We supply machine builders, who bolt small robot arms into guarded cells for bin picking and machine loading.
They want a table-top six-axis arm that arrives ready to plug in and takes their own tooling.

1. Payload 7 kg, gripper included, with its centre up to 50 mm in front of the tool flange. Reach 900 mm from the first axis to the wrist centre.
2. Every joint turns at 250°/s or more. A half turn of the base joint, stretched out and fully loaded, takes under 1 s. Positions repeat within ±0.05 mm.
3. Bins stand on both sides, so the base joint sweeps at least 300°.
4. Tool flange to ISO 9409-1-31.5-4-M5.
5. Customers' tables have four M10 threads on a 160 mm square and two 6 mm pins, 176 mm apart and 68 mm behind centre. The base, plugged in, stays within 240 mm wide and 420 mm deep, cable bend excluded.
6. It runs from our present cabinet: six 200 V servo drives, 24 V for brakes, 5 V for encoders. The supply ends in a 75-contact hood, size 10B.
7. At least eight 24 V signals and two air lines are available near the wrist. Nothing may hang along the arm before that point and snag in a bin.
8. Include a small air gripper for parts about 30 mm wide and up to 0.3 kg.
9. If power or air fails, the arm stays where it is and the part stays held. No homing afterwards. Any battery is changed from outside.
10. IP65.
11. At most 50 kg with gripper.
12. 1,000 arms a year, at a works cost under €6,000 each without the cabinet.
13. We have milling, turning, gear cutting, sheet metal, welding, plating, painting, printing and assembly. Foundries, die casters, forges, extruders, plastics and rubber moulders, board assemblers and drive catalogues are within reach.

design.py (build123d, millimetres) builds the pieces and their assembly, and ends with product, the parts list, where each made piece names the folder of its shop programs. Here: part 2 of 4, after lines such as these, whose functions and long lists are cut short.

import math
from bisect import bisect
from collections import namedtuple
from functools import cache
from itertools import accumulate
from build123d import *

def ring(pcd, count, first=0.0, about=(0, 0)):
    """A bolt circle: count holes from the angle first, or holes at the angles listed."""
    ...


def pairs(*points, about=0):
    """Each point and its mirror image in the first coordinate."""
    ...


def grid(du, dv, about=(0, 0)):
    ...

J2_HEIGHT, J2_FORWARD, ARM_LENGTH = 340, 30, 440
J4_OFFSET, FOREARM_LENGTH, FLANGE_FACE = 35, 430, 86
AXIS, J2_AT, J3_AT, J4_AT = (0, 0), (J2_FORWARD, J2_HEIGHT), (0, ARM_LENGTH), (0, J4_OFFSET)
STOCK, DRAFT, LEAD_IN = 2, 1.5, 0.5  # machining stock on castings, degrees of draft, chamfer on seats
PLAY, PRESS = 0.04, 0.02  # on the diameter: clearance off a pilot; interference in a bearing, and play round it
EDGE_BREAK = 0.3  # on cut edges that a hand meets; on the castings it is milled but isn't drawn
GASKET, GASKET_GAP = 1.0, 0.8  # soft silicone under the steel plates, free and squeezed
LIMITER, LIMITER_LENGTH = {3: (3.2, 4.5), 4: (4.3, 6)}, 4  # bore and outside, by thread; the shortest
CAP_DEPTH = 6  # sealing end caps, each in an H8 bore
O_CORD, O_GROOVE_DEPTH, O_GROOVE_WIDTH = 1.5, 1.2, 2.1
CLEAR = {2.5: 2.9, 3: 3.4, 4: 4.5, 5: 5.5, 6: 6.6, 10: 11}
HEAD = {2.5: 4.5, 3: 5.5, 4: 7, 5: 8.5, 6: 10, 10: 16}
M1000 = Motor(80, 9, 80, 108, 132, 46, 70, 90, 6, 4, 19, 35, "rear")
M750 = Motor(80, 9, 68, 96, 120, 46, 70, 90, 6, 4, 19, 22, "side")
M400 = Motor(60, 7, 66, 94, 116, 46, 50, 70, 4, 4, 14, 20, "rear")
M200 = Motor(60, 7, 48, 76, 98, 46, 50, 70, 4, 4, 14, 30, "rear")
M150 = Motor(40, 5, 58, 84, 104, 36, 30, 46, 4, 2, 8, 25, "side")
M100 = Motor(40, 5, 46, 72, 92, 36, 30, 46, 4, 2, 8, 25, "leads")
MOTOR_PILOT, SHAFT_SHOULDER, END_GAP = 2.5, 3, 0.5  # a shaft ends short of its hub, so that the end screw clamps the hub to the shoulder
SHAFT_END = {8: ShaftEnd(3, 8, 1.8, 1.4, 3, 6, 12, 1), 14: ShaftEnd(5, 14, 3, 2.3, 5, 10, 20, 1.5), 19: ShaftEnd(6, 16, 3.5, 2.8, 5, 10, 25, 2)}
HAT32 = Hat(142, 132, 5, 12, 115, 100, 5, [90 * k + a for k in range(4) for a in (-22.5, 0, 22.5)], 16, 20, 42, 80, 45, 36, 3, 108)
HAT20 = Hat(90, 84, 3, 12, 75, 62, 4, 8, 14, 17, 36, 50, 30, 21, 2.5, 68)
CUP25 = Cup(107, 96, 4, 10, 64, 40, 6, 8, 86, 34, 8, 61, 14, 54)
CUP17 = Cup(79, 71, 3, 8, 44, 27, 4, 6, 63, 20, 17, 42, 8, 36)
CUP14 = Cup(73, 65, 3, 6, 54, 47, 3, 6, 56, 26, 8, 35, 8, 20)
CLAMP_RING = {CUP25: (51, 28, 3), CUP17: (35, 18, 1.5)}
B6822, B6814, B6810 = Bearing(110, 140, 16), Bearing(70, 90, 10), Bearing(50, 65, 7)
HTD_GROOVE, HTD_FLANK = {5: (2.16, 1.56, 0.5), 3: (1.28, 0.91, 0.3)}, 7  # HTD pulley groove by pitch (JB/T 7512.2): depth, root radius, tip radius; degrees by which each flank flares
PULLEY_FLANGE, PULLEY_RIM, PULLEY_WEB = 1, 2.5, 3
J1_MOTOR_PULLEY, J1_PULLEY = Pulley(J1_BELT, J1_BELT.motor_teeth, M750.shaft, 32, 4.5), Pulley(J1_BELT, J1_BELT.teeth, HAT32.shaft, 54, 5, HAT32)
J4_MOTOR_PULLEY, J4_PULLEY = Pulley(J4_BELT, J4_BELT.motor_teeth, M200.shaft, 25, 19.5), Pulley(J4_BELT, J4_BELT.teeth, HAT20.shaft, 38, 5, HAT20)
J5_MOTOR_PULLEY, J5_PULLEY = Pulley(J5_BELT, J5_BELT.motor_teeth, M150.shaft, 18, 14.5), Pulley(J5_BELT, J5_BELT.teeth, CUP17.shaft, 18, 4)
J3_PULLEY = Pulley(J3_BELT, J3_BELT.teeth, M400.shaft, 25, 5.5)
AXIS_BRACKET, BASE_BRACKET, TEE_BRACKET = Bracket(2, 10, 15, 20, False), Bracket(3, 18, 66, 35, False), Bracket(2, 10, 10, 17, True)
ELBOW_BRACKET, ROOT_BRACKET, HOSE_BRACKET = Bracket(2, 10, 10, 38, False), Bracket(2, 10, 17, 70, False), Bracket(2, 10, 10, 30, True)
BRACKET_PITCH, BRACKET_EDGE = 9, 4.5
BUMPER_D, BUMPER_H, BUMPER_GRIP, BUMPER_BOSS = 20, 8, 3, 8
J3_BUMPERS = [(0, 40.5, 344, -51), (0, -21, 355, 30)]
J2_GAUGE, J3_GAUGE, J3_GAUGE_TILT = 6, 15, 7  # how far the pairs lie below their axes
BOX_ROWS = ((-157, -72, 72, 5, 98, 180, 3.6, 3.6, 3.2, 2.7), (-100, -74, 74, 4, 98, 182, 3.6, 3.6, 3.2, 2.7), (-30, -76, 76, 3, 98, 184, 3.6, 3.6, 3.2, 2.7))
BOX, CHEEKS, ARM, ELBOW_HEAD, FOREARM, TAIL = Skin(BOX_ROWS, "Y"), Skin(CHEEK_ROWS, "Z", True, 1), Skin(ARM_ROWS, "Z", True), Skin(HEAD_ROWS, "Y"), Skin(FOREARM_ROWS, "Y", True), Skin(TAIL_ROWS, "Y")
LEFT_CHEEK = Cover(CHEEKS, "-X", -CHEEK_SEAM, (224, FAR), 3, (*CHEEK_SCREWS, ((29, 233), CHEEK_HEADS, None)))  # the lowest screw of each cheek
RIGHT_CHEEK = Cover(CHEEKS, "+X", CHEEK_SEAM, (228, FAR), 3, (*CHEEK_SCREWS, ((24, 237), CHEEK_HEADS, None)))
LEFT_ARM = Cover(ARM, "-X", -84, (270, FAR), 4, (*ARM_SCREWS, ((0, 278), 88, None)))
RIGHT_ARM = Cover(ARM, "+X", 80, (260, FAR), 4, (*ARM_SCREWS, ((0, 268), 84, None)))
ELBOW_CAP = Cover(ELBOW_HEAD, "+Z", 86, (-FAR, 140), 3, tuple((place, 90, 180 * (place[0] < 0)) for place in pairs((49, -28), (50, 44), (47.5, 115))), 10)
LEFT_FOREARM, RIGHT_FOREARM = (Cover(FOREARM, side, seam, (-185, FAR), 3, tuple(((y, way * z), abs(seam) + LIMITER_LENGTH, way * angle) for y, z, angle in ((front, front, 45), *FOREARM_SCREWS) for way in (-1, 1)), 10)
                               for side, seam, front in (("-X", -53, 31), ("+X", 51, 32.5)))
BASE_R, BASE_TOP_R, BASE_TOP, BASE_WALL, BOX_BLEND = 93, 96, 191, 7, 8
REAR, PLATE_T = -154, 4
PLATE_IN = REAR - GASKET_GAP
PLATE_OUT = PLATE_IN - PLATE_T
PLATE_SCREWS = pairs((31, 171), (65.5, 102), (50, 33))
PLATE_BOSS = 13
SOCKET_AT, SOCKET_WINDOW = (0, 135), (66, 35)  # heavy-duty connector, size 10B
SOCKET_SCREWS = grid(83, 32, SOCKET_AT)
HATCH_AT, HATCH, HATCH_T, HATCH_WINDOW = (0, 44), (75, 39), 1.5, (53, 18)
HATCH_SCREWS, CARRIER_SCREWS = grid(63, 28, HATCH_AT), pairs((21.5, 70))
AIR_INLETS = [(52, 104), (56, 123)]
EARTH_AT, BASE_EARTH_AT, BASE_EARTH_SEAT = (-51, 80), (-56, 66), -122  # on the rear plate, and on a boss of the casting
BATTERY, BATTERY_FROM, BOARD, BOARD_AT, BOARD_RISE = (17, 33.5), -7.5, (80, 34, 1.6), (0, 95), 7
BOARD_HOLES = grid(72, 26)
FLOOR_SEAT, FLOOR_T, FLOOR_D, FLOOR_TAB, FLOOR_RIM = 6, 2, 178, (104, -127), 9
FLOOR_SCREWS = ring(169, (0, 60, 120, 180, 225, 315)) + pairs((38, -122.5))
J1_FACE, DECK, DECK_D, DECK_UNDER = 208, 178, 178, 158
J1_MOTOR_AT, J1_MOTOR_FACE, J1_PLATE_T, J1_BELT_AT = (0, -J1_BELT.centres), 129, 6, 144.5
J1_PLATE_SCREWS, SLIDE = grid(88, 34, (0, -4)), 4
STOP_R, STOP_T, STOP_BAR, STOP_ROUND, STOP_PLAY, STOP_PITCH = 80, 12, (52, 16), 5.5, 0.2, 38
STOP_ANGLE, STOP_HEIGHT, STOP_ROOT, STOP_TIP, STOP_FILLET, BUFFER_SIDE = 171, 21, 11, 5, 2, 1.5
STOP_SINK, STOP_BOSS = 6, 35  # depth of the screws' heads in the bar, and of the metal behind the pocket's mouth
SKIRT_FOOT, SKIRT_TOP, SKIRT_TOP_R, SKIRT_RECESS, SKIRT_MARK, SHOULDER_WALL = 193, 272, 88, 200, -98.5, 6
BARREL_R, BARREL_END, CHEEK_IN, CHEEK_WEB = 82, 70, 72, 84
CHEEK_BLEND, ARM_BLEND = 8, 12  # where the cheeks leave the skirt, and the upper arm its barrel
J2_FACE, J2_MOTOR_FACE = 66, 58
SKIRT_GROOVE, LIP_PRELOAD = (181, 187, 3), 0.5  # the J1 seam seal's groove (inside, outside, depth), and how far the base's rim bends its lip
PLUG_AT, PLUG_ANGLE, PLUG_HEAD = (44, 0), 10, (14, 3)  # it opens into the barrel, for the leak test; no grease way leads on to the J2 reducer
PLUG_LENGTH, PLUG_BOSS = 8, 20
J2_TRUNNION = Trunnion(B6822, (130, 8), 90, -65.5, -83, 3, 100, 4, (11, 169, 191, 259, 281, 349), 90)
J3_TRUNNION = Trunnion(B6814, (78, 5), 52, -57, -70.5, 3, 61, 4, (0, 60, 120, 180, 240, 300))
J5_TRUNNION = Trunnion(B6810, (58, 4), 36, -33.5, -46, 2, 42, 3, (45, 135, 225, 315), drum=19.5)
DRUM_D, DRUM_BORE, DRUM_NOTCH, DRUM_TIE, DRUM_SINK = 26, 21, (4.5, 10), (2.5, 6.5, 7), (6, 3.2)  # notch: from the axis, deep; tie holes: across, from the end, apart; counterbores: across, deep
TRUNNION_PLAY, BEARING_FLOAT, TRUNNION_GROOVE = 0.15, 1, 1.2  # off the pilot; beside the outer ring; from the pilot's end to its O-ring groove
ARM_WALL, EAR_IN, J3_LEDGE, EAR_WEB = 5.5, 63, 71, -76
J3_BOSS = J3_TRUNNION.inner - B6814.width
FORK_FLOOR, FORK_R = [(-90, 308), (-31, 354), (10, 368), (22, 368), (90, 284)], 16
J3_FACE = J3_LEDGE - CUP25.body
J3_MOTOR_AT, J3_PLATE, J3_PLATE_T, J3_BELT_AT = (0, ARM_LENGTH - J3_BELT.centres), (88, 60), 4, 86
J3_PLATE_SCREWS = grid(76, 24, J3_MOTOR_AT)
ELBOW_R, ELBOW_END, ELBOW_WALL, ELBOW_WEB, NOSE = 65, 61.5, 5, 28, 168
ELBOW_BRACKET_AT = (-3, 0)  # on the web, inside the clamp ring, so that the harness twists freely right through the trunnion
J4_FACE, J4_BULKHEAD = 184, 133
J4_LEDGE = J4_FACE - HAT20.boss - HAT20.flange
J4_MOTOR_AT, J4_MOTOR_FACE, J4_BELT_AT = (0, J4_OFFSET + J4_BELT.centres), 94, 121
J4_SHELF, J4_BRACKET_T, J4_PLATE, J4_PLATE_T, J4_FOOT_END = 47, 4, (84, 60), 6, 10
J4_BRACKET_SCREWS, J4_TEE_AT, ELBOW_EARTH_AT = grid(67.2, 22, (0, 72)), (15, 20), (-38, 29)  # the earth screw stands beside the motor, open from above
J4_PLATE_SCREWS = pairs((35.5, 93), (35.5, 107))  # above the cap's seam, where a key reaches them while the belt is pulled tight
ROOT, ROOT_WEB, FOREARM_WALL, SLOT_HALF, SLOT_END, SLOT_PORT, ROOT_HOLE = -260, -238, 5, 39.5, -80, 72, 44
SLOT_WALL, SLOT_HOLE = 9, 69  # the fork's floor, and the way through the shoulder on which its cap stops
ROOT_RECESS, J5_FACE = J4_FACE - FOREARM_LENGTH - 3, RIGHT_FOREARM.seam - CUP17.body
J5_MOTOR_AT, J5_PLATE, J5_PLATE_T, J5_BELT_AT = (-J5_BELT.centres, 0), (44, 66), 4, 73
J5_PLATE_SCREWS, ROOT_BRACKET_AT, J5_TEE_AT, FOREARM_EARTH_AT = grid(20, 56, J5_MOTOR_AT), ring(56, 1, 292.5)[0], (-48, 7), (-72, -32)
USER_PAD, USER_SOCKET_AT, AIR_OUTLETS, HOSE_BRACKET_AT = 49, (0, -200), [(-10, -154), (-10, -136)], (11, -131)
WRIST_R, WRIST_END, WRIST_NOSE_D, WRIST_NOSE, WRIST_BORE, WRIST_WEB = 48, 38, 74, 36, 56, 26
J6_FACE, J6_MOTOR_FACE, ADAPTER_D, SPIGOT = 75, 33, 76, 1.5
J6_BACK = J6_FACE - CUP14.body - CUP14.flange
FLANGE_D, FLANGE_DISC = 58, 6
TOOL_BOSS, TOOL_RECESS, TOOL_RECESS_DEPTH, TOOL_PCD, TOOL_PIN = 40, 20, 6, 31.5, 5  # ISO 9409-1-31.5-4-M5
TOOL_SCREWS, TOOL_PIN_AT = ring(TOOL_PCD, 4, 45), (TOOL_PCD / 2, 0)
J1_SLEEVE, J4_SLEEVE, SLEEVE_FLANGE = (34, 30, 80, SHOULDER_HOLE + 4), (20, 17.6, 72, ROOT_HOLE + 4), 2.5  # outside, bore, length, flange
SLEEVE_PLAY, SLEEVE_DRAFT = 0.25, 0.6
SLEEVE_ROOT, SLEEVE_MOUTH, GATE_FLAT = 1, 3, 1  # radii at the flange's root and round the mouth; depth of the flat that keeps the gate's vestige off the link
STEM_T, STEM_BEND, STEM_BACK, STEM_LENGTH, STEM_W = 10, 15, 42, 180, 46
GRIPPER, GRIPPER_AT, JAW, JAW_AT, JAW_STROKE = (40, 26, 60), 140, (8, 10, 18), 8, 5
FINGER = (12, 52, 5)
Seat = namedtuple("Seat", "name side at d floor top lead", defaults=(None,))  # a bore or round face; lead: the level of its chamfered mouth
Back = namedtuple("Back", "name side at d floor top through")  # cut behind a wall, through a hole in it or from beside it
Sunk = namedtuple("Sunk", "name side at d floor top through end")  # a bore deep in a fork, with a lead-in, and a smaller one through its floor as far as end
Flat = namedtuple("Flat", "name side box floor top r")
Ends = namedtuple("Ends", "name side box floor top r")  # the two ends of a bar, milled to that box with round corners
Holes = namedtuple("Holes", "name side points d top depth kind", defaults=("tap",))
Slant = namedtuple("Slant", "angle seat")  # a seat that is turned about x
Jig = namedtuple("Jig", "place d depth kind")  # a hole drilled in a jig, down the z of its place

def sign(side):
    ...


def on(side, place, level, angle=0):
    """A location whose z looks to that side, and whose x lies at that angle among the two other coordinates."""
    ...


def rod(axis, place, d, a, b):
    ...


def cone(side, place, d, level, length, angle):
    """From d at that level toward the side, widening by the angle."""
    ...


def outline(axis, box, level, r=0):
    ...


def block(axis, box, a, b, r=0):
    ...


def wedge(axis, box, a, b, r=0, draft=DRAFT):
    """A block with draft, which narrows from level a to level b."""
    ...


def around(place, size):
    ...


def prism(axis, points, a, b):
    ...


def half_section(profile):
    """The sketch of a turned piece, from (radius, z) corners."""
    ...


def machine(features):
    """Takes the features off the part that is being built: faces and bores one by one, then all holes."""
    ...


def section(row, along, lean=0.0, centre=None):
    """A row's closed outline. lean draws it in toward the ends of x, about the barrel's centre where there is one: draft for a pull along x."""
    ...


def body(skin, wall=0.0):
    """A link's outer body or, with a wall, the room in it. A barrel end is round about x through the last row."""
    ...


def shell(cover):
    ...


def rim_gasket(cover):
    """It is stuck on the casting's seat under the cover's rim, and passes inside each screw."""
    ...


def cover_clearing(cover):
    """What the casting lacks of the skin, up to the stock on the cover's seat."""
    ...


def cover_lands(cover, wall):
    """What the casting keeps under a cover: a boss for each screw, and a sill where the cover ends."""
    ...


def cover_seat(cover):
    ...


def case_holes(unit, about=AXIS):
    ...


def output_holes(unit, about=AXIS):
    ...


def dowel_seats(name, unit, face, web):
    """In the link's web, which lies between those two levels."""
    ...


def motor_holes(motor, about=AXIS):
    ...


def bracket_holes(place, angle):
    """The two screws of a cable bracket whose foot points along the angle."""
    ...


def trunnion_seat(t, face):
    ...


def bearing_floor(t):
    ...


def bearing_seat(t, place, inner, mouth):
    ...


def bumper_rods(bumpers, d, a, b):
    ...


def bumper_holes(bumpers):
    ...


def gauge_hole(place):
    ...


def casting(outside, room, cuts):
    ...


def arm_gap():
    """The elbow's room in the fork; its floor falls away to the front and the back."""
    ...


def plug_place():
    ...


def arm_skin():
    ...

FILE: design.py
@cache
def arm_room():
    under = [(y, z - 7) for y, z in FORK_FLOOR]
    with BuildPart() as part:
        add(body(ARM, ARM_WALL))
        add(rod("X", AXIS, 2 * (BARREL_R - ARM_WALL), 7 - BARREL_END, BARREL_END - 7))
        add([rod("X", AXIS, HAT32.out_d + 9, J2_MOTOR_FACE - STOCK, 90), rod("X", AXIS, B6822.bore + 10, -57, -90)], mode=Mode.SUBTRACT)
        add(prism("X", [*under, (90, 530), (-90, 530)], EAR_WEB - STOCK, J3_LEDGE + STOCK), mode=Mode.SUBTRACT)
        add(block("X", (-90, 255, 90, 380), EAR_IN, J3_LEDGE + STOCK), mode=Mode.SUBTRACT)  # web for the J3 motor
        add([block("Z", (-100, way * 42, 100, way * 70), z, z + 5) for way in (-1, 1) for z in (130, 205)], mode=Mode.SUBTRACT)  # ribs
        half = PLUG_BOSS / 2
        add(plug_place() * block("Z", (-half, -half, BARREL_END - PLUG_AT[0] + half, half), -PLUG_LENGTH, 8, half - 0.5), mode=Mode.SUBTRACT)  # the plug's boss runs into the end wall, which feeds it as it freezes
        add(rod("X", J3_AT, B6814.d + 14, EAR_WEB, J3_BOSS - STOCK), mode=Mode.SUBTRACT)
        add(bumper_rods(J3_BUMPERS, BUMPER_D + 9, -5, 6), mode=Mode.SUBTRACT)
        add(bumper_rods(J3_BUMPERS, 12, -BUMPER_BOSS, 0), mode=Mode.SUBTRACT)
        for cover in (LEFT_ARM, RIGHT_ARM):
            add(cover_lands(cover, ARM_WALL), mode=Mode.SUBTRACT)
        add(block("X", around(J3_MOTOR_AT, (M400.square + 4, M400.square + 2 + SLIDE)), 50, J3_LEDGE + 5, 8))
        window = block("X", (-M1000.square / 2 - 3.5, -M1000.square / 2 - 3.5, M1000.square / 2 + 3.5, 60), -50, -80) & rod("X", AXIS, B6822.bore - 4, -50, -80)
        add([window, rod("X", AXIS, M1000.pilot - 2 * STOCK, 50, 70), rod("X", AXIS, HAT32.out_d - 2 * STOCK, J2_FACE + STOCK, 80)])
        add(block("X", (-13, 45, 13, 64), -50, 7 - BARREL_END, 4))  # cable way past the motor
        add([rod("X", J3_AT, J3_TRUNNION.seal[0] - 4 - 2 * STOCK, -50, -90), rod("X", J3_AT, CUP25.body_d - 2 * STOCK, 50, 85)])
        add(rod("X", J3_AT, B6814.d - 2 * STOCK, bearing_floor(J3_TRUNNION) - STOCK, -90))
    return part.part


ARM_TEE_AT, ARM_EARTH_AT = (16, 372), (-26, 380)
ARM_CUTS = [
    *cover_seat(RIGHT_ARM),
    Seat("barrel end", "+X", AXIS, 2 * BARREL_R + ARM_BLEND, BARREL_END, BARREL_END + 24),
    Seat("J2 reducer pilot", "+X", AXIS, HAT32.out_d, J2_FACE, BARREL_END, BARREL_END),
    Seat("J2 motor pilot", "+X", AXIS, M1000.pilot, J2_MOTOR_FACE - 3, J2_FACE, J2_FACE),
    Back("J2 motor seat", "+X", AXIS, 112, J2_MOTOR_FACE - 10, J2_MOTOR_FACE, M1000.pilot),
    Seat("J3 reducer seat", "+X", J3_AT, CUP25.d + 1, J3_LEDGE, RIGHT_ARM.seam),
    Seat("J3 reducer pilot", "+X", J3_AT, CUP25.body_d, EAR_IN - 1, J3_LEDGE, J3_LEDGE),
    Flat("J3 motor plate seat", "+X", around(J3_MOTOR_AT, (J3_PLATE[0] + 2, J3_PLATE[1] + 4 + SLIDE)), J3_LEDGE, RIGHT_ARM.seam, 6),
    Holes("J2 reducer screws", "+X", output_holes(HAT32), CLEAR[5], J2_FACE, 9, "drill"),
    Holes("J2 motor screws", "+X", motor_holes(M1000), 6, J2_FACE, 11),
    Holes("J3 reducer screws", "+X", case_holes(CUP25, J3_AT), 4, J3_LEDGE, 10),
    Holes("J3 motor plate screws", "+X", J3_PLATE_SCREWS, 4, J3_LEDGE, 10),
    *cover_seat(LEFT_ARM),
    Seat("barrel end", "-X", AXIS, 2 * BARREL_R + ARM_BLEND, -BARREL_END, -BARREL_END - 6),
    *trunnion_seat(J2_TRUNNION, -BARREL_END),
    *(Seat("access to a J2 reducer screw", "-X", p, 9.5, -56, J2_TRUNNION.seat) for p in output_holes(HAT32)),
    Seat("bearing boss", "-X", J3_AT, B6814.d + 18, J3_BOSS, LEFT_ARM.seam),
    *bearing_seat(J3_TRUNNION, J3_AT, EAR_IN, J3_BOSS),
    Flat("bracket seat", "-X", around((ARM_TEE_AT[0] - 3, ARM_TEE_AT[1]), (24, 24)), EAR_WEB, LEFT_ARM.seam, 6),
    Holes("bracket screws", "-X", bracket_holes(ARM_TEE_AT, 0), 3, EAR_WEB, 8),
    Flat("earth seat", "-X", around((ARM_EARTH_AT[0], ARM_EARTH_AT[1] - 15), (20, 50)), EAR_WEB, LEFT_ARM.seam, 6),
    Holes("earth screw", "-X", [ARM_EARTH_AT], 4, EAR_WEB, 7),
    *bumper_holes(J3_BUMPERS),
    Slant(PLUG_ANGLE, Seat("plug seat", "-Y", PLUG_AT, PLUG_HEAD[0] + 2, PLUG_HEAD[1] - BARREL_R, -BARREL_R - 1)),  # the screw plug lies flush, on a cut seat
    Jig(plug_place(), 10, 13, "tap"),
    gauge_hole(on("-Y", (-64.2, -J2_GAUGE), -84.3)),
    gauge_hole(on("-Y", (-70, ARM_LENGTH - J3_GAUGE), -69) * Rot(J3_GAUGE_TILT, 0, 0)),
]


def make_upper_arm():
    with BuildPart() as part:
        add(arm_skin())
        add([cover_clearing(LEFT_ARM), cover_clearing(RIGHT_ARM)], mode=Mode.SUBTRACT)
        add(arm_gap(), mode=Mode.SUBTRACT)
        add(arm_room(), mode=Mode.SUBTRACT)
        machine(ARM_CUTS)
    return part.part


# ---- Elbow housing
@cache
def elbow_skin():
    with BuildPart() as part:
        add(rod("X", AXIS, 2 * ELBOW_R, -ELBOW_END - STOCK, ELBOW_END + STOCK))
        add(body(ELBOW_HEAD))
    return part.part


@cache
def elbow_room():
    with BuildPart() as part:
        add(body(ELBOW_HEAD, ELBOW_WALL))
        add(block("Y", (-80, -80, 80, 150), J4_BULKHEAD, 200), mode=Mode.SUBTRACT)
        add(rod("X", AXIS, 2 * (ELBOW_R - ELBOW_WALL), ELBOW_WALL - ELBOW_END, ELBOW_END - ELBOW_WALL))
        add(rod("X", AXIS, B6814.bore + 6, -49, -80), mode=Mode.SUBTRACT)
        add(rod("X", AXIS, CUP25.body_d + 14, J3_FACE - 2, 80), mode=Mode.SUBTRACT)
        add(rod("X", AXIS, CUP25.out_d + 10, ELBOW_WEB - STOCK, 80), mode=Mode.SUBTRACT)
        add(cover_lands(ELBOW_CAP, ELBOW_WALL)[1:], mode=Mode.SUBTRACT)
        add([prism("Y", [(edge, J4_SHELF + STOCK), (wall, J4_SHELF + STOCK), (wall, J4_SHELF - 16), (edge, J4_SHELF - 8)], rear, 95) for edge, wall, rear in ((-28, -60, 22), (28, 60, 55))], mode=Mode.SUBTRACT)
        add([rod("Y", J4_AT, HAT20.out_d + 1 - 2 * STOCK, 120, 160), rod("X", AXIS, J3_TRUNNION.bore - 2 * STOCK, -40, -70)])
        add(rod("Y", J4_AT, HAT20.d - 2 * STOCK, J4_LEDGE + STOCK, 175))
        add([rod("X", AXIS, CUP25.body_d + 3 - 2 * STOCK, J3_FACE + 5 + STOCK, 70), rod("X", AXIS, CUP25.out_d - 2 * STOCK, J3_FACE + STOCK, 60)])
    return part.part


ELBOW_CUTS = [
    Seat("barrel end", "+X", AXIS, 2 * ELBOW_R + 4, ELBOW_END, ELBOW_END + 6),
    Seat("reducer room", "+X", AXIS, CUP25.body_d + 3, J3_FACE + 5, ELBOW_END),
    Seat("J3 reducer pilot", "+X", AXIS, CUP25.out_d, J3_FACE, J3_FACE + 5, J3_FACE + 5),
    Holes("J3 reducer screws", "+X", output_holes(CUP25), CLEAR[6], J3_FACE, 12, "drill"),
    *dowel_seats("J3 dowel", CUP25, J3_FACE, ELBOW_WEB),
    Holes("bracket screws", "+X", bracket_holes(ELBOW_BRACKET_AT, 180), 3, J3_FACE, 10.5),
    Seat("barrel end", "-X", AXIS, 2 * ELBOW_R + 4, -ELBOW_END, -ELBOW_END - 6),
    *trunnion_seat(J3_TRUNNION, -ELBOW_END),
    Seat("cable way and screw seat", "-X", AXIS, J3_TRUNNION.bore, ELBOW_WEB, J3_TRUNNION.seat),
    Seat("nose", "+Y", J4_AT, 116, NOSE, NOSE + 5),
    Seat("J4 reducer pilot", "+Y", J4_AT, HAT20.d, J4_LEDGE, NOSE, NOSE),
    Seat("pulley way", "+Y", J4_AT, HAT20.out_d + 1, J4_BULKHEAD - 1, J4_LEDGE),
    Holes("J4 reducer screws", "+Y", case_holes(HAT20, J4_AT), 3, J4_LEDGE, 10.5),
    *cover_seat(ELBOW_CAP),
    Flat("motor bracket seat", "+Z", (-J4_PLATE[0] / 2 - 2, 26, J4_PLATE[0] / 2 + 2, 104), J4_SHELF, J4_SHELF + 4, 9),
    Flat("earth seat", "+Z", (-J4_PLATE[0] / 2 - 2, ELBOW_EARTH_AT[1] - 18, -22, ELBOW_EARTH_AT[1] + 18), J4_SHELF, J4_SHELF + 4, 9),
    Holes("motor bracket screws", "+Z", J4_BRACKET_SCREWS, 4, J4_SHELF, 12.5),
    Jig(on("+Z", ELBOW_EARTH_AT, J4_SHELF), 4, 12.5, "tap"),
    gauge_hole(on("-Y", (-57, -J3_GAUGE), -math.sqrt(ELBOW_R ** 2 - J3_GAUGE ** 2)) * Rot(J3_GAUGE_TILT, 0, 0)),
    gauge_hole(on("-X", (NOSE - 6, J4_OFFSET), -53.2)),
]


def make_elbow_housing():
    return casting(elbow_skin() - cover_clearing(ELBOW_CAP), elbow_room(), ELBOW_CUTS)


# ---- Forearm
def forearm_gap():
    return block("Z", (-SLOT_HALF, SLOT_END, SLOT_HALF, 75), -70, 70, 3)


@cache
def forearm_body():
    with BuildPart() as part:
        add(body(FOREARM))
        add([cover_clearing(LEFT_FOREARM), cover_clearing(RIGHT_FOREARM)], mode=Mode.SUBTRACT)
    return part.part


@cache
def forearm_room():
    with BuildPart() as part:
        add(body(FOREARM, FOREARM_WALL))
        add(block("Z", (-90, ROOT_WEB + STOCK, 90, SLOT_END - SLOT_WALL), -70, 70), mode=Mode.INTERSECT)
        add(block("Z", (RIGHT_FOREARM.seam - 7, RIGHT_FOREARM.span[0] - 5, 90, 0), -70, 70), mode=Mode.SUBTRACT)  # web for the J5 motor
        for cover in (LEFT_FOREARM, RIGHT_FOREARM):
            add(cover_lands(cover, FOREARM_WALL), mode=Mode.SUBTRACT)
        add(block("Z", (-25, -219, 25, -113), USER_PAD - 8, 70, 10), mode=Mode.SUBTRACT)
        add([rod("Y", AXIS, HAT20.d + 2 - 2 * STOCK, ROOT - 10, ROOT_RECESS - STOCK), rod("Y", AXIS, ROOT_HOLE - 2 * STOCK, ROOT, ROOT_WEB + 10), rod("Y", AXIS, SLOT_HOLE - 2 * STOCK, SLOT_END - 15, SLOT_END + 5)])
        add(block("X", around(J5_MOTOR_AT, (M150.square + 4 + SLIDE, M150.square + 4)), 35, 70, 5))
        add([rod("X", AXIS, J5_TRUNNION.seal[0] - 4 - 2 * STOCK, -30, -70), rod("X", AXIS, CUP17.body_d - 2 * STOCK, 30, 70)])
    return part.part


FOREARM_CUTS = [
    *cover_seat(RIGHT_FOREARM),
    Seat("J5 reducer pilot", "+X", AXIS, CUP17.body_d, SLOT_HALF - 1, RIGHT_FOREARM.seam, RIGHT_FOREARM.seam),
    Holes("J5 reducer screws", "+X", case_holes(CUP17), 3, RIGHT_FOREARM.seam, 8),
    Holes("J5 motor plate screws", "+X", J5_PLATE_SCREWS, 3, RIGHT_FOREARM.seam, 9),
    *cover_seat(LEFT_FOREARM),
    *bearing_seat(J5_TRUNNION, AXIS, SLOT_HALF, LEFT_FOREARM.seam),
    Holes("bracket screws", "-X", bracket_holes(J5_TEE_AT, 270), 3, LEFT_FOREARM.seam, 6),
    Holes("earth screw", "-X", [FOREARM_EARTH_AT], 4, LEFT_FOREARM.seam, 7),
    Seat("root", "-Y", AXIS, 112, ROOT, ROOT - 5),
    Seat("reducer room", "-Y", AXIS, HAT20.d + 2, ROOT_RECESS, ROOT),
    Seat("J4 reducer pilot", "-Y", AXIS, HAT20.out_d, J4_FACE - FOREARM_LENGTH, ROOT_RECESS, ROOT_RECESS),
    Seat("cable way", "-Y", AXIS, ROOT_HOLE, ROOT_WEB + 3, J4_FACE - FOREARM_LENGTH),
    Seat("sleeve recess", "-Y", AXIS, J4_SLEEVE[3] + 0.5, J4_FACE - FOREARM_LENGTH + SLEEVE_FLANGE + SLEEVE_PLAY, J4_FACE - FOREARM_LENGTH),
    Back("screw seat", "-Y", AXIS, 72, ROOT_WEB + 6, ROOT_WEB, ROOT_HOLE),
    Holes("J4 reducer screws", "-Y", output_holes(HAT20), CLEAR[4], J4_FACE - FOREARM_LENGTH, 9, "drill"),
    Holes("bracket screws", "-Y", bracket_holes(ROOT_BRACKET_AT, 292.5), 3, J4_FACE - FOREARM_LENGTH, 10),
    Sunk("cap seat", "+Y", AXIS, SLOT_PORT, SLOT_END - CAP_DEPTH, SLOT_END, SLOT_HOLE, SLOT_END - SLOT_WALL - 1),
    Flat("user pad", "+Z", (-21, -214, 21, -118), USER_PAD, USER_PAD + 6, 10),
    Holes("user socket", "+Z", [USER_SOCKET_AT], 16, USER_PAD, 12),
    Holes("air outlets", "+Z", AIR_OUTLETS, 10, USER_PAD, 11),
    Holes("hose bracket screws", "+Z", bracket_holes(HOSE_BRACKET_AT, 90), 3, USER_PAD, 5),
    gauge_hole(on("-X", (ROOT + 6, 0), -53.5)),
    gauge_hole(on("+Z", (45, 0), 50.9)),
]


def make_forearm():
    with BuildPart() as part:
        add(forearm_body())
        add(forearm_gap(), mode=Mode.SUBTRACT)
        add(forearm_room(), mode=Mode.SUBTRACT)
        machine(FOREARM_CUTS)
    return part.part


# ---- Wrist body
@cache
def wrist_body():
    with BuildPart() as part:
        add(rod("X", AXIS, 2 * WRIST_R, -WRIST_END - STOCK, WRIST_END + STOCK))
        split(bisect_by=Plane.XZ.offset(-WRIST_NOSE - STOCK))
        add(rod("Y", AXIS, WRIST_NOSE_D, 0, WRIST_NOSE + STOCK))
        add(body(TAIL))
    return part.part


@cache
def wrist_room():
    with BuildPart() as part:
        add([block("Y", (-27, -23, 23, 23), -62, 0, 11), rod("Y", (-1, 0), 56, -60, -30)])
        add(rod("X", AXIS, 2 * WRIST_R - 12, -29, WRIST_WEB - STOCK) & block("Y", (-50, -50, 50, 50), -50, 23))
        add([rod("X", p, 9, -25, -31) for p in ring(J5_TRUNNION.pcd, J5_TRUNNION.angles)], mode=Mode.SUBTRACT)
        add([rod("Y", AXIS, WRIST_BORE - 2 * STOCK - 6, 10, 45), rod("X", AXIS, J5_TRUNNION.bore - 2 * STOCK, -20, -45)])
    return part.part


WRIST_CUTS = [
    Seat("barrel end", "+X", AXIS, 2 * WRIST_R + 4, WRIST_END, WRIST_END + 5),
    Seat("reducer room", "+X", AXIS, CUP17.body_d + 2, J5_FACE + 5, WRIST_END),
    Seat("J5 reducer pilot", "+X", AXIS, CUP17.out_d, J5_FACE, J5_FACE + 5, J5_FACE + 5),
    Holes("J5 reducer screws", "+X", output_holes(CUP17), CLEAR[4], J5_FACE, 8, "drill"),
    *dowel_seats("J5 dowel", CUP17, J5_FACE, WRIST_WEB),
    Seat("barrel end", "-X", AXIS, 2 * WRIST_R + 4, -WRIST_END, -WRIST_END - 5),
    *trunnion_seat(J5_TRUNNION, -WRIST_END),
    Seat("cable way and screw seat", "-X", AXIS, J5_TRUNNION.bore, WRIST_WEB, J5_TRUNNION.seat),
    Seat("nose", "+Y", AXIS, 108, WRIST_NOSE, WRIST_NOSE + 5),
    Seat("adapter pilot", "+Y", AXIS, WRIST_BORE, 22, WRIST_NOSE, WRIST_NOSE),
    Holes("J6 reducer screws", "+Y", case_holes(CUP14), 3, WRIST_NOSE, 8.5),
    gauge_hole(on("+Z", (33, 0), WRIST_R)),  # for J5 and J6
]


def make_wrist_body():
    return casting(wrist_body(), wrist_room(), WRIST_CUTS)


# ---- Moulded covers and their gaskets
def make_left_cheek_cover():
    return shell(LEFT_CHEEK)


def make_right_cheek_cover():
    return shell(RIGHT_CHEEK)


def make_left_arm_cover():
    return shell(LEFT_ARM)


def make_right_arm_cover():
    return shell(RIGHT_ARM)


def make_elbow_cap():
    return shell(ELBOW_CAP)


def make_left_forearm_cover():
    return shell(LEFT_FOREARM)


def make_right_forearm_cover():
    return shell(RIGHT_FOREARM)


def make_left_cheek_gasket():
    return rim_gasket(LEFT_CHEEK)


def make_right_cheek_gasket():
    return rim_gasket(RIGHT_CHEEK)


def make_left_arm_gasket():
    return rim_gasket(LEFT_ARM)


def make_right_arm_gasket():
    return rim_gasket(RIGHT_ARM)


def make_elbow_gasket():
    return rim_gasket(ELBOW_CAP)


def make_left_forearm_gasket():
    return rim_gasket(LEFT_FOREARM)


def make_right_forearm_gasket():
    return rim_gasket(RIGHT_FOREARM)


# ---- Flat pieces, drawn lying on z = 0
def box_outline(less=0.0):
    _, x0, x1, low, mid, high, *fullness = BOX_ROWS[0]
    return Face(section((0, x0 + less, x1 - less, low + less, mid, high - less, *fullness), "Z"))


def pierce(points, d):
    with Locations(*points):
        Circle(d / 2, mode=Mode.SUBTRACT)


def slots(points, d, angle):
    with Locations(*points):
        SlotCenterToCenter(SLIDE, d, rotation=angle, mode=Mode.SUBTRACT)


REAR_PLATE_THREADS = {4: [*SOCKET_SCREWS, EARTH_AT], 3: HATCH_SCREWS, 10: AIR_INLETS}


def make_rear_plate():
    with BuildPart() as part:
        with BuildSketch():
            add(box_outline())
            for place, size in ((SOCKET_AT, SOCKET_WINDOW), (HATCH_AT, HATCH_WINDOW)):
                with Locations(place):
                    RectangleRounded(*size, 2, mode=Mode.SUBTRACT)
            pierce(PLATE_SCREWS, CLEAR[4])
            pierce(CARRIER_SCREWS, CLEAR[3])
            for m, points in REAR_PLATE_THREADS.items():
                pierce(points, m)
        extrude(amount=PLATE_T)
    return part.part


def make_rear_gasket():
    with BuildPart() as part:
        with BuildSketch():
            add(box_outline())
            add(box_outline(BASE_WALL), mode=Mode.SUBTRACT)
            with Locations(*PLATE_SCREWS):
                Circle(PLATE_BOSS / 2)
            add(box_outline(), mode=Mode.INTERSECT)
            pierce(PLATE_SCREWS, LIMITER[4][1])
        extrude(amount=GASKET)
    return part.part


def hatch(thickness, window=None):
    with BuildPart() as part:
        with BuildSketch():
            with Locations(HATCH_AT):
                RectangleRounded(*HATCH, 4)
                if window:
                    RectangleRounded(*window, 2, mode=Mode.SUBTRACT)
            pierce(HATCH_SCREWS, CLEAR[3])
        extrude(amount=thickness)
    return part.part


def make_battery_hatch():
    return hatch(HATCH_T)


def make_hatch_gasket():
    return hatch(GASKET, HATCH_WINDOW)


def floor(thickness, rim=None):
    with BuildPart() as part:
        with BuildSketch():
            for less, mode in ((0, Mode.ADD), (rim, Mode.SUBTRACT))[:2 if rim else 1]:
                Circle(FLOOR_D / 2 - less, mode=mode)
                RectangleRounded(FLOOR_TAB[0] - 2 * less, -FLOOR_TAB[1] - less, 10 - less / 2, align=(Align.CENTER, Align.MAX), mode=mode)
            pierce(FLOOR_SCREWS, CLEAR[4])
        extrude(amount=thickness)
    return part.part


def make_floor_plate():
    return floor(FLOOR_T)


def make_floor_gasket():
    return floor(GASKET, FLOOR_RIM)


def make_j1_motor_plate():
    half, back = M750.square / 2, J1_MOTOR_AT[1] - M750.square / 2
    right = [(half, back), (half, -44), (53, -31), (53, 24)]
    with BuildPart() as part:
        with BuildSketch() as plan:
            Polygon(*right, *[(-x, y) for x, y in right[::-1]], align=None)
            fillet(plan.vertices(), 6)
            pierce([J1_MOTOR_AT], M750.pilot + 0.3)
            pierce(motor_holes(M750, J1_MOTOR_AT), M750.m)
            SlotCenterPoint((0, 20), (0, -SLIDE / 2), HAT32.shaft + 6, mode=Mode.SUBTRACT)
            slots(J1_PLATE_SCREWS, CLEAR[5], 90)
        extrude(amount=J1_PLATE_T)
    return part.part


def sliding_plate(size, thickness, motor, place, screws, m, angle):
    with BuildPart() as part:
        with BuildSketch():
            with Locations(place):
                RectangleRounded(*size, 6)
            pierce([place], motor.pilot + 0.3)
            pierce(motor_holes(motor, place), motor.m)
            slots(screws, CLEAR[m], angle)
        extrude(amount=thickness)
    return part.part


def make_j3_motor_plate():
    return sliding_plate(J3_PLATE, J3_PLATE_T, M400, J3_MOTOR_AT, J3_PLATE_SCREWS, 4, 90)

def make_j4_motor_plate():
    return sliding_plate(J4_PLATE, J4_PLATE_T, M200, J4_MOTOR_AT, J4_PLATE_SCREWS, 4, 90)


def make_j5_motor_plate():
    return sliding_plate(J5_PLATE, J5_PLATE_T, M150, J5_MOTOR_AT, J5_PLATE_SCREWS, 3, 0)


def clamp_ring(unit):
    outside, bore, thickness = CLAMP_RING[unit]
    with BuildPart() as part:
        with BuildSketch():
            Circle(outside / 2)
            pierce([AXIS], bore)
            pierce(output_holes(unit), CLEAR[unit.out_m])
        extrude(amount=thickness)
    return part.part


def make_j3_clamp_ring():
    return clamp_ring(CUP25)


def make_j5_clamp_ring():
    return clamp_ring(CUP17)


def stop_blank():
    """Its bar lies on y = 0, with stock at both ends."""
    end, bar = STOP_BAR[0] / 2 + 0.5, STOP_BAR[1]
    right = [(end, 0), (end, bar), (STOP_ROOT / 2, bar), (STOP_TIP / 2, bar + STOP_HEIGHT)]
    with BuildPart() as part:
        with BuildSketch() as plan:
            Polygon(*right, *[(-x, y) for x, y in right[::-1]], align=None)
            fillet(plan.vertices().filter_by_position(Axis.X, -STOP_ROOT, STOP_ROOT).group_by(Axis.Y)[0], STOP_FILLET)
        extrude(amount=STOP_T)
    return part.part


STOP_SCREWS = pairs((STOP_PITCH / 2, STOP_T / 2))
STOP_CUTS = [Holes("fixing screws", "-Y", STOP_SCREWS, CLEAR[6], 0, STOP_BAR[1] + 0.5, "drill"),
             *(Ends("ends of the bar", side, around((0, STOP_T / 2), (STOP_BAR[0], STOP_T)), STOP_BAR[1] / 2 - sign(side) / 2, top, STOP_ROUND) for side, top in (("-Y", 0), ("+Y", STOP_BAR[1]))),
             *(Seat("counterbore", "+Y", p, HEAD[6] + 0.4, STOP_BAR[1] - STOP_SINK, STOP_BAR[1]) for p in STOP_SCREWS)]


def make_stop_block():
    with BuildPart() as part:
        add(stop_blank())
        machine(STOP_CUTS)
    return part.part


def nose_width(height):
    return STOP_ROOT + (STOP_TIP - STOP_ROOT) * height / STOP_HEIGHT


def buffer_outside():
    """Its flanks lean and fan out from J1 as those of the upper nose do when they meet it."""
    turn, sections = math.radians(180 - STOP_ANGLE), []
    for z, half in ((0, STOP_T / 2 + BUFFER_SIDE + 0.3), (STOP_HEIGHT, STOP_T / 2 + BUFFER_SIDE)):
        upper = nose_width(SKIRT_RECESS - DECK - z) / 2 / math.cos(turn)
        right = [((STOP_R + y) * math.tan(turn) - upper, y, z) for y in (-half, half)]
        plan = Face(Wire.make_polygon([*right, *[(-x, y, z) for x, y, _ in right[::-1]]]))
        sections.append(plan.fillet_2d(1, plan.vertices()).outer_wire())
    return Solid.make_loft(sections, True)


def buffer_inside():
    """It is bonded to the lower nose, and eased where that has its fillets."""
    nose = prism("Y", [(way * nose_width(z) / 2, z) for way, z in ((-1, 0), (1, 0), (1, STOP_HEIGHT), (-1, STOP_HEIGHT))], -STOP_T / 2, STOP_T / 2)
    foot = STOP_ROOT / 2 + STOP_FILLET
    return nose + prism("Y", [(-foot, 0), (foot, 0), (0, foot)], -STOP_T / 2, STOP_T / 2)


def make_stop_buffer():
    with BuildPart() as part:
        add(buffer_outside())
        add(buffer_inside(), mode=Mode.SUBTRACT)
    return part.part


# ---- J1 seam seal, with the skirt's rim on z = 0. Its foot is pressed into the skirt's groove; its greased lip points outward on the base's unpainted rim, so that a jet presses it shut
def seam_seal_sides():
    """The section's upper and lower side, each from the foot's inner edge to the lip's."""
    inner, outer, depth = SKIRT_GROOVE[0] / 2 - 0.15, SKIRT_GROOVE[1] / 2 + 0.15, SKIRT_GROOVE[2]
    rim = BASE_TOP - SKIRT_FOOT - LIP_PRELOAD
    heel, tip = (inner, 0), (outer + 0.6, rim + 0.7)
    return [heel, (inner, depth - 0.5), (inner + 0.5, depth), (outer - 0.5, depth), (outer, depth - 0.5), (outer, 0.5), (inner + 1.2, 0.5), (inner + 1.2, 0.1), tip], [heel, (inner + 0.2, -0.4), (outer + 0.2, rim), tip]


def make_j1_seam_seal():
    upper, lower = seam_seal_sides()
    return turned([*upper, *lower[-2:0:-1]])


# ---- Bent pieces: a foot on z = 0, a bend of inner radius r, and an upright whose back lies at x = -back. The upright's sketch has its height along x
Angle = namedtuple("Angle", "t r back width foot upright")


def bent(angle):
    t, r, back, width, foot, upright = angle
    with BuildPart() as part:
        extrude(foot, t, dir=(0, 0, 1))
        revolve(outline("X", (-width / 2, 0, width / 2, t), t + r - back), Axis((t + r - back, 0, t + r), (0, 1, 0)), 90)
        extrude(Plane((-back, 0, 0), (0, 0, 1), (-1, 0, 0)) * upright, t, dir=(1, 0, 0))
    return part.part


def cable_bracket(bracket):
    t, width, back, height, tee = bracket
    half, tongue = width / 2 + 1.5 * t, width / 2
    shoulder = max(2 * t - back + 2, -12)
    with BuildSketch() as foot:
        add([outline("Z", (2 * t - back, -tongue, 0, tongue), 0), outline("Z", (shoulder, -half, BRACKET_EDGE, half), 0, 2)])
        pierce(bracket_holes(AXIS, 0), CLEAR[3])
    with BuildSketch() as upright:
        add([outline("Z", (2 * t, -tongue, height - 1, tongue), 0), outline("Z", (height - 8, -half - 2, height, half + 2) if tee else (height - 3.5, -tongue - 2, height, tongue + 2), 0, 1.5)])
    return Angle(t, t, back, width, foot.sketch, upright.sketch)


def make_axis_bracket():
    return bent(cable_bracket(AXIS_BRACKET))


def make_base_bracket():
    return bent(cable_bracket(BASE_BRACKET))


def make_elbow_bracket():
    return bent(cable_bracket(ELBOW_BRACKET))


def make_root_bracket():
    return bent(cable_bracket(ROOT_BRACKET))


def make_hose_bracket():
    return bent(cable_bracket(HOSE_BRACKET))


def make_tee_bracket():
    return bent(cable_bracket(TEE_BRACKET))


J4_UPRIGHT = J4_MOTOR_FACE + J4_PLATE_T + J4_BRACKET_T
J4_BRACKET_CUTS = [Holes("cable bracket screws", "-Z", [(-y, x) for x, y in bracket_holes(J4_TEE_AT, 0)], 3, 0, J4_BRACKET_T + 1.5),
                   Holes("motor plate screws", "-X", [(x, z - J4_SHELF) for x, z in J4_PLATE_SCREWS], 4, -J4_UPRIGHT, J4_BRACKET_T + 2)]


def j4_angle():
    """The upright is a fork, into which the motor is lowered with its pulley on."""
    t, half, rise = J4_BRACKET_T, J4_PLATE[0] / 2, J4_MOTOR_AT[1] - J4_SHELF
    with BuildSketch() as foot:
        add(outline("Z", (2 * t - J4_UPRIGHT, -half, -55, half), 0))
        fillet(foot.vertices().group_by(Axis.X)[-1], 6)
        add(outline("Z", (-70, 2, -J4_FOOT_END, 23), 0, 4))
        pierce([(-y, x) for x, y in J4_BRACKET_SCREWS], CLEAR[4])
    with BuildSketch() as upright:
        add(outline("Z", (2 * t, -half, rise + 25, half), 0))
        fillet(upright.vertices().group_by(Axis.X)[-1], 5)
        SlotCenterPoint((rise + 25, 0), (rise - SLIDE / 2, 0), J4_MOTOR_PULLEY.hub_d + 5, mode=Mode.SUBTRACT)
    return Angle(t, t, J4_UPRIGHT, 2 * half, foot.sketch, upright.sketch)


def make_j4_motor_bracket():
    with BuildPart() as part:
        add(bent(j4_angle()))
        machine(J4_BRACKET_CUTS)
    return part.part


GRIPPER_SCREWS = grid(24, 20, (GRIPPER_AT + 20, 0))
STEM_CUTS = [Holes("tool screws", "-Z", TOOL_SCREWS, CLEAR[5], 0, STEM_T + 0.5, "drill"), Holes("tool pin", "-Z", [TOOL_PIN_AT], TOOL_PIN + 0.2, 0, 5, "drill"),
             Holes("gripper screws", "-X", [(y, z) for z, y in GRIPPER_SCREWS], CLEAR[4], -STEM_BACK, STEM_T + 0.5, "drill")]


def stem_angle():
    t, half = STEM_T, STEM_W / 2
    with BuildSketch() as foot:
        SlotCenterPoint((-STEM_BACK, 0), AXIS, STEM_W)
        add(outline("Z", (t + STEM_BEND - STEM_BACK, -half, half, half), 0), mode=Mode.INTERSECT)
    with BuildSketch() as upright:
        add(outline("Z", (t + STEM_BEND, -half, STEM_LENGTH, half), 0))
        fillet(upright.vertices().group_by(Axis.X)[-1], 5)
    return Angle(t, STEM_BEND, STEM_BACK, STEM_W, foot.sketch, upright.sketch)


def make_gripper_stem():
    with BuildPart() as part:
        add(bent(stem_angle()))
        machine(STEM_CUTS)
    return part.part


FINGER_SCREWS = [(0, 4.5), (0, 11.5)]


def make_finger():
    width, length, thickness = FINGER
    with BuildPart() as part:
        with BuildSketch():
            RectangleRounded(width, length, 2, align=(Align.CENTER, Align.MIN))
            pierce(FINGER_SCREWS, CLEAR[3])
        extrude(amount=thickness)
    return part.part


# ---- Turned pieces, about z
def turned(profile, cuts=()):
    with BuildPart() as part:
        revolve(half_section(profile), Axis.Z)
        machine(cuts)
    return part.part


def tip_radius(belt, teeth):
    return belt.pitch * teeth / (2 * math.pi) - belt.cord


def belt_length(b):
    step = tip_radius(b, b.teeth) - tip_radius(b, b.motor_teeth)
    return round(2 * b.centres + b.pitch * (b.teeth + b.motor_teeth) / 2 + step ** 2 / b.centres)


def shaft_holes(u):
    return ring((u.shaft + u.bore) / 2, 6)


def keyway(d, a, b):
    """In a hub on that shaft, on the +x side."""
    end = SHAFT_END[d]
    return block("Z", (0, -end.key / 2, d / 2 + end.way, end.key / 2), a, b)


def pulley_length(p):
    return p.hub + PULLEY_FLANGE + p.belt.face


def pulley_profile(p):
    bore, tip, teeth, end = p.bore / 2, tip_radius(p.belt, p.teeth), p.hub + PULLEY_FLANGE, pulley_length(p)
    mouth = [(p.hollow.bore / 2 - 0.25, end), (p.hollow.bore / 2 - 0.25, end - PULLEY_WEB), (bore, end - PULLEY_WEB)] if p.hollow else [(bore + 0.3, end), (bore, end - 0.3)]
    return [(bore + 0.3, 0), (p.hub_d / 2, 0), (p.hub_d / 2, p.hub), (tip + PULLEY_RIM, p.hub), (tip + PULLEY_RIM, teeth), (tip, teeth), (tip, end - 0.3), (tip - 0.3, end), *mouth, (bore, 0.3)]


def web_holes(p):
    return Holes("shaft screws", "+Z", shaft_holes(p.hollow), CLEAR[p.hollow.shaft_m], pulley_length(p), PULLEY_WEB + 0.5, "drill")


def groove_side(p, offset=0.0):
    """One side of the groove on +x, so far off the metal: its bottom, both ends of the flank, the end of the tip radius; and the centres of the root and tip radii."""
    (depth, root, corner), tip = HTD_GROOVE[p.belt.pitch], tip_radius(p.belt, p.teeth)
    along, across = (Vector(v) for v in ring(2, (HTD_FLANK, HTD_FLANK + 90)))
    low = Vector(tip - depth + root, 0)
    start = low + across * (root + corner)
    high = start + along * (math.sqrt((tip - corner) ** 2 - start.dot(across) ** 2) - start.dot(along))
    points = low - Vector(root - offset, 0), low + across * (root - offset), high - across * (corner + offset), high.normalized() * (tip + offset), low, high
    return [(v.X, v.Y) for v in points]


def pulley_groove(p):
    bottom, foot, head, land, _, _ = groove_side(p)
    _, root, corner = HTD_GROOVE[p.belt.pitch]
    with BuildSketch() as groove:
        with BuildLine():
            RadiusArc(bottom, foot, root)
            Line(foot, head)
            RadiusArc(head, land, -corner)
            Polyline(land, (land[0] + 1, land[1]), (land[0] + 1, 0))
            mirror(about=Plane.XZ)
        make_face()
    return groove.sketch


def pulley(p):
    groove = pulley_groove(p)
    with BuildPart() as part:
        revolve(half_section(pulley_profile(p)), Axis.Z)
        with BuildSketch(Plane.XY.offset(p.hub + PULLEY_FLANGE)):
            with PolarLocations(0, p.teeth):
                add(groove)
        extrude(amount=p.belt.face, mode=Mode.SUBTRACT)
        if p.hollow:
            machine([web_holes(p)])
        else:
            add(keyway(p.bore, 0, pulley_length(p)), mode=Mode.SUBTRACT)
    return part.part


def make_j1_motor_pulley():
    return pulley(J1_MOTOR_PULLEY)


def make_j1_reducer_pulley():
    return pulley(J1_PULLEY)


def make_j3_pulley():
    return pulley(J3_PULLEY)


def make_j4_motor_pulley():
    return pulley(J4_MOTOR_PULLEY)


def make_j4_reducer_pulley():
    return pulley(J4_PULLEY)


def make_j5_motor_pulley():
    return pulley(J5_MOTOR_PULLEY)


def make_j5_reducer_pulley():
    return pulley(J5_PULLEY)


def trunnion_end(t):
    return t.inner - t.bearing.width - t.lip


def trunnion_bracket(t):
    return ring(t.pcd, 1, t.bracket)[0]


def trunnion_profile(t):
    bore, pilot, journal = t.bore / 2, (t.bearing.bore - TRUNNION_PLAY) / 2, (t.bearing.bore + PRESS) / 2
    step, end = t.seat - t.inner, t.seat - trunnion_end(t)
    outside = [(bore, 0), (pilot - LEAD_IN, 0), (pilot, LEAD_IN), (pilot, step - 1), (journal, step), (journal, end - t.lip), (journal + t.lip, end - t.lip)]
    if not t.drum:
        return [*outside, (journal + t.lip, end), (bore + LEAD_IN, end), (bore, end - LEAD_IN)]
    drum, way, top = DRUM_D / 2, DRUM_BORE / 2, end + t.drum
    return [*outside, (journal + t.lip, end - 1), (journal, end), (drum + 1, end), (drum, end + 1), (drum, top - LEAD_IN), (drum - LEAD_IN, top), (way + LEAD_IN, top), (way, top - LEAD_IN), (way, end - t.lip)]


def trunnion_groove(t):
    """Root radius and both walls of the O-ring's groove."""
    return t.bearing.bore / 2 - O_GROOVE_DEPTH, TRUNNION_GROOVE, TRUNNION_GROOVE + O_GROOVE_WIDTH


def trunnion(t, cuts=()):
    root, a, b = trunnion_groove(t)
    with BuildPart() as part:
        revolve(half_section(trunnion_profile(t)), Axis.Z)
        revolve(half_section([(root, a), (root + 2, a), (root + 2, b), (root, b)]), Axis.Z, mode=Mode.SUBTRACT)
        machine(cuts)
    return part.part


def trunnion_cuts(t):
    end = t.seat - trunnion_end(t)
    fixings, top = [(u, -v) for u, v in ring(t.pcd, t.angles)], end + t.drum
    seat = end - DRUM_SINK[1] if t.drum else end
    cuts = [Holes("fixing screws", "+Z", fixings, CLEAR[t.m], seat, seat + 0.5, "drill")]
    if t.bracket:
        cuts += [Holes("bracket screws", "+Z", [(u, -v) for u, v in bracket_holes(trunnion_bracket(t), t.bracket)], 3, end, 7)]
    if t.drum:
        cuts += [*(Seat("counterbore", "+Z", p, DRUM_SINK[0], seat, end) for p in fixings), Flat("notch for the leads", "+Z", (-18, DRUM_NOTCH[0], 18, 18), top - DRUM_NOTCH[1], top, 5),
                 *(Jig(on("+X", p, DRUM_D / 2), DRUM_TIE[0], 4, "drill") for p in ring(DRUM_TIE[2], 2, 90, (0, top - DRUM_TIE[1])))]
    return cuts


def make_j2_trunnion():
    return trunnion(J2_TRUNNION, trunnion_cuts(J2_TRUNNION))


def make_j3_trunnion():
    return trunnion(J3_TRUNNION, trunnion_cuts(J3_TRUNNION))


def make_j5_trunnion():
    return trunnion(J5_TRUNNION, trunnion_cuts(J5_TRUNNION))


ADAPTER_SEAT, ADAPTER_T = WRIST_NOSE - J6_MOTOR_FACE, J6_BACK - J6_MOTOR_FACE
ADAPTER_PROFILE = [(M100.pilot / 2 + 0.3, 0), ((WRIST_BORE - PLAY) / 2 - LEAD_IN, 0), ((WRIST_BORE - PLAY) / 2, LEAD_IN), ((WRIST_BORE - PLAY) / 2, ADAPTER_SEAT),
                   (ADAPTER_D / 2 - EDGE_BREAK, ADAPTER_SEAT), (ADAPTER_D / 2, ADAPTER_SEAT + EDGE_BREAK), (ADAPTER_D / 2, ADAPTER_T + SPIGOT - EDGE_BREAK), (ADAPTER_D / 2 - EDGE_BREAK, ADAPTER_T + SPIGOT),
                   (CUP14.d / 2 + 0.3, ADAPTER_T + SPIGOT), (CUP14.d / 2, ADAPTER_T + SPIGOT - 0.3), (CUP14.d / 2, ADAPTER_T), (M100.pilot / 2, ADAPTER_T), (M100.pilot / 2, 0.3)]
ADAPTER_CUTS = [Holes("reducer screws", "+Z", case_holes(CUP14), CLEAR[3], ADAPTER_T, 5.5, "drill"), Holes("motor screws", "+Z", motor_holes(M100), M100.m, ADAPTER_T, ADAPTER_T + 2)]
FLANGE_T, FLANGE_GRIP = FLANGE_FACE - J6_FACE, 2.8
FLANGE_PROFILE = [(0, 0), (CUP14.out_d / 2, 0), (CUP14.out_d / 2, 0.3 - SPIGOT), (CUP14.out_d / 2 + 0.3, -SPIGOT), (FLANGE_D / 2, -SPIGOT), (FLANGE_D / 2, FLANGE_DISC - LEAD_IN), (FLANGE_D / 2 - LEAD_IN, FLANGE_DISC),
                  (TOOL_BOSS / 2, FLANGE_DISC), (TOOL_BOSS / 2, FLANGE_T - LEAD_IN), (TOOL_BOSS / 2 - LEAD_IN, FLANGE_T), (TOOL_RECESS / 2 + LEAD_IN, FLANGE_T), (TOOL_RECESS / 2, FLANGE_T - LEAD_IN),
                  (TOOL_RECESS / 2, FLANGE_T - TOOL_RECESS_DEPTH), (0, FLANGE_T - TOOL_RECESS_DEPTH)]
FLANGE_CUTS = [Holes("reducer screws", "+Z", output_holes(CUP14), CLEAR[3], FLANGE_DISC, FLANGE_DISC + 0.5, "drill"), *(Seat("counterbore", "+Z", p, 6, FLANGE_GRIP, FLANGE_DISC) for p in output_holes(CUP14)),
               Holes("tool screws", "+Z", TOOL_SCREWS, 5, FLANGE_T, FLANGE_T + 2), Holes("tool pin", "+Z", [TOOL_PIN_AT], TOOL_PIN, FLANGE_T, 7, "ream"), gauge_hole(on("-Y", (0, FLANGE_DISC / 2), -FLANGE_D / 2))]


def make_j6_motor_adapter():
    return turned(ADAPTER_PROFILE, ADAPTER_CUTS)


def make_tool_flange():
    return turned(FLANGE_PROFILE, FLANGE_CUTS)


# ---- Moulded liners that keep the cables off the reducers' hollow input shafts. Each is centred in the output, and the next link shuts its flange in
def sleeve_throat(sleeve):
    """Radius and level of the narrowest place, from which the mouth widens."""
    _, bore, length, _ = sleeve
    return bore / 2 - length * math.tan(math.radians(SLEEVE_DRAFT)), length - 2


def sleeve_outside(sleeve, unit):
    outside, _, length, flange = sleeve
    seat, tip, throat = (unit.bore - SLEEVE_PLAY) / 2, outside / 2 - length * math.tan(math.radians(SLEEVE_DRAFT)), sleeve_throat(sleeve)
    with BuildPart() as part:
        add(turned([(0, -SLEEVE_FLANGE), (flange / 2, -SLEEVE_FLANGE), (flange / 2, 0), (seat, 0), (seat, 3), (outside / 2, 4.5), (tip, length), (tip - 0.6, length), (tip - 1, length - 0.6), throat, (0, throat[1])]))
        fillet(part.edges().filter_by(GeomType.CIRCLE).group_by(Axis.Z)[1].sort_by(SortBy.RADIUS)[0], SLEEVE_ROOT)
        split(bisect_by=Plane.YZ.offset(flange / 2 - GATE_FLAT), keep=Keep.BOTTOM)
    return part.part


def sleeve_inside(sleeve):
    bore, throat = sleeve[1] / 2, sleeve_throat(sleeve)
    with BuildPart() as part:
        with BuildSketch(Plane.XZ):
            with BuildLine():
                wall = Polyline((bore, 0), throat, (0, throat[1]), (0, -SLEEVE_FLANGE), (bore + SLEEVE_FLANGE, -SLEEVE_FLANGE))
                RadiusArc(wall @ 1, wall @ 0, SLEEVE_MOUTH)
            make_face()
        revolve(axis=Axis.Z)
    return part.part


def liner(sleeve, unit):
    with BuildPart() as part:
        add(sleeve_outside(sleeve, unit))
        add(sleeve_inside(sleeve), mode=Mode.SUBTRACT)
    return part.part


def make_j1_sleeve():
    return liner(J1_SLEEVE, HAT32)


def make_j4_sleeve():
    return liner(J4_SLEEVE, HAT20)


# ---- Encoder board, and the carrier that holds it and the battery behind the rear plate
CARRIER_WALL, CARRIER_NECK, CARRIER_PILOT, SHUT_OFF = 2, 50.5, 2.3, 5
BATTERY_AXIS = PLATE_OUT - GASKET_GAP + BATTERY[0] / 2 + 0.2
CHAMBER = BATTERY_AXIS + BATTERY[0] / 2 + 0.2 - PLATE_IN


def chamber_block(wall):
    """The cell's room, or so much round it. The inside corners have half the carrier's wall as their radius."""
    with BuildPart() as part:
        with BuildSketch():
            with Locations(HATCH_AT):
                RectangleRounded(*(v + 1 + 2 * wall for v in HATCH_WINDOW), 1.5 + wall)
        extrude(amount=CHAMBER + wall, taper=DRAFT)
        fillet(part.edges().group_by(Axis.Z)[-1], CARRIER_WALL / 2 + wall)
    return part.part


def carrier_outside():
    posts = [(x, y + BOARD_AT[1]) for x, y in BOARD_HOLES]
    with BuildPart() as part:
        with BuildSketch():
            add([outline("Z", around(BOARD_AT, BOARD), 0, 4), outline("Z", (-CARRIER_NECK / 2, HATCH_AT[1], CARRIER_NECK / 2, BOARD_AT[1]), 0)])
            add(outline("Z", around(BOARD_AT, (60, 20)), 0, 4), mode=Mode.SUBTRACT)
        extrude(amount=CARRIER_WALL)
        add(chamber_block(CARRIER_WALL))
        fillet(part.edges().filter_by_position(Axis.Z, CARRIER_WALL - 0.1, CARRIER_WALL + 0.1).filter_by_position(Axis.Y, HATCH_AT[1], HATCH_AT[1] + HATCH_WINDOW[1]), CARRIER_WALL / 2)
        for points, height in ((posts, BOARD_RISE), (CARRIER_SCREWS, 9)):
            add([cone("+Z", p, 6.4, 0, height, -1) for p in points])
            add([cone("+Z", p, CARRIER_PILOT, 0, height, 0.6) for p in points], mode=Mode.SUBTRACT)
    return part.part


def carrier_chamber():
    """The room for the cell and, beyond a rib, for its plug and a finger; and the way for the lead."""
    with BuildPart() as part:
        add([chamber_block(0), wedge("Z", (0, HATCH_AT[1] - 4, 33, HATCH_AT[1] + 4), 0, 9, 0, SHUT_OFF)])
        add(wedge("Z", around((1.3 - BATTERY_FROM, HATCH_AT[1]), (1.6, HATCH[1])), CHAMBER, CHAMBER - 5), mode=Mode.SUBTRACT)
    return part.part


def make_board_carrier():
    with BuildPart() as part:
        add(carrier_outside())
        add(carrier_chamber(), mode=Mode.SUBTRACT)
    return part.part


def make_encoder_board():
    with BuildPart() as part:
        with BuildSketch():
            Rectangle(*BOARD[:2])
            pierce(BOARD_HOLES, 3.2)
        extrude(amount=BOARD[2])
    return part.part


# ---- Bought servo motors: flange face on z = 0, shaft toward +z
def motor_sockets(m):
    """Mouth and way out of the power socket and of the encoder socket."""
    if m.sockets == "rear":
        return [((x, 0, -m.length), (0, 0, -1)) for x in (-8, 8)]
    if m.sockets == "leads":
        return [((-m.square / 2 - 3, 0, 10 - m.brake), (0, 0, 1))]
    if m is M150:
        return [((-m.square / 2, 0, -m.stator - z), (-1, 0, 0)) for z in (7, 19)]
    return [((x, m.square / 2, -m.stator - 8), (0, 1, 0)) for x in (-8, 8)]


def socket_row(out):
    return (0, 1, 0) if out[0] else (1, 0, 0)


def cut_sockets(m):
    for (mouth, out), size in zip(motor_sockets(m), ((10.4, 7.4, 12.4), (9.3, 4.7, 6.4))):
        with Locations(Plane(mouth, socket_row(out), out)):
            Box(*size, mode=Mode.SUBTRACT)


def motor_frame(m, a, b):
    flutes = m.pcd - HEAD[m.m] - 1
    return block("Z", around(AXIS, (m.square, m.square)), a, b) & Rot(0, 0, 45) * block("Z", around(AXIS, (flutes, flutes)), a, b)


def stator(m):
    with BuildPart() as part:
        with BuildSketch():
            Rectangle(m.square, m.square)
            Circle((m.pcd + HEAD[m.m] + 1) / 2, mode=Mode.INTERSECT)
            pierce(motor_holes(m), CLEAR[m.m])
        extrude(amount=-m.flange)
        add([motor_frame(m, -m.flange, -m.stator), rod("Z", AXIS, m.pilot - PLAY, 0, MOTOR_PILOT)])
        add([rod("Z", AXIS, m.shaft + 6, 0, MOTOR_PILOT), rod("Z", AXIS, m.shaft + PLAY, 0, -m.stator), rod("Z", AXIS, m.square / 2 + 1, -m.flange - 3, 4 - m.stator)], mode=Mode.SUBTRACT)
    return part.part


def brake(m):
    with BuildPart() as part:
        add(motor_frame(m, -m.stator, -m.brake))
        add([rod("Z", AXIS, m.shaft + 1, -m.stator, -m.brake), rod("Z", AXIS, 0.6 * m.square + 1, 6.2 - m.brake, 2.8 - m.brake)], mode=Mode.SUBTRACT)
        if m.sockets == "side":
            cut_sockets(m)
        elif m.sockets == "leads":
            add(block("Z", (-m.square / 2 - 6, -4, -m.square / 2, 4), -m.brake, 10 - m.brake))
    return part.part


def encoder(m):
    with BuildPart() as part:
        add(rod("Z", AXIS, m.cap, -m.brake, -m.length))
        fillet(part.edges().sort_by(Axis.Z)[0], 3)
        add(rod("Z", AXIS, m.cap - 8, -m.brake, -m.brake - 11), mode=Mode.SUBTRACT)
        if m.sockets == "rear":
            cut_sockets(m)
    return part.part
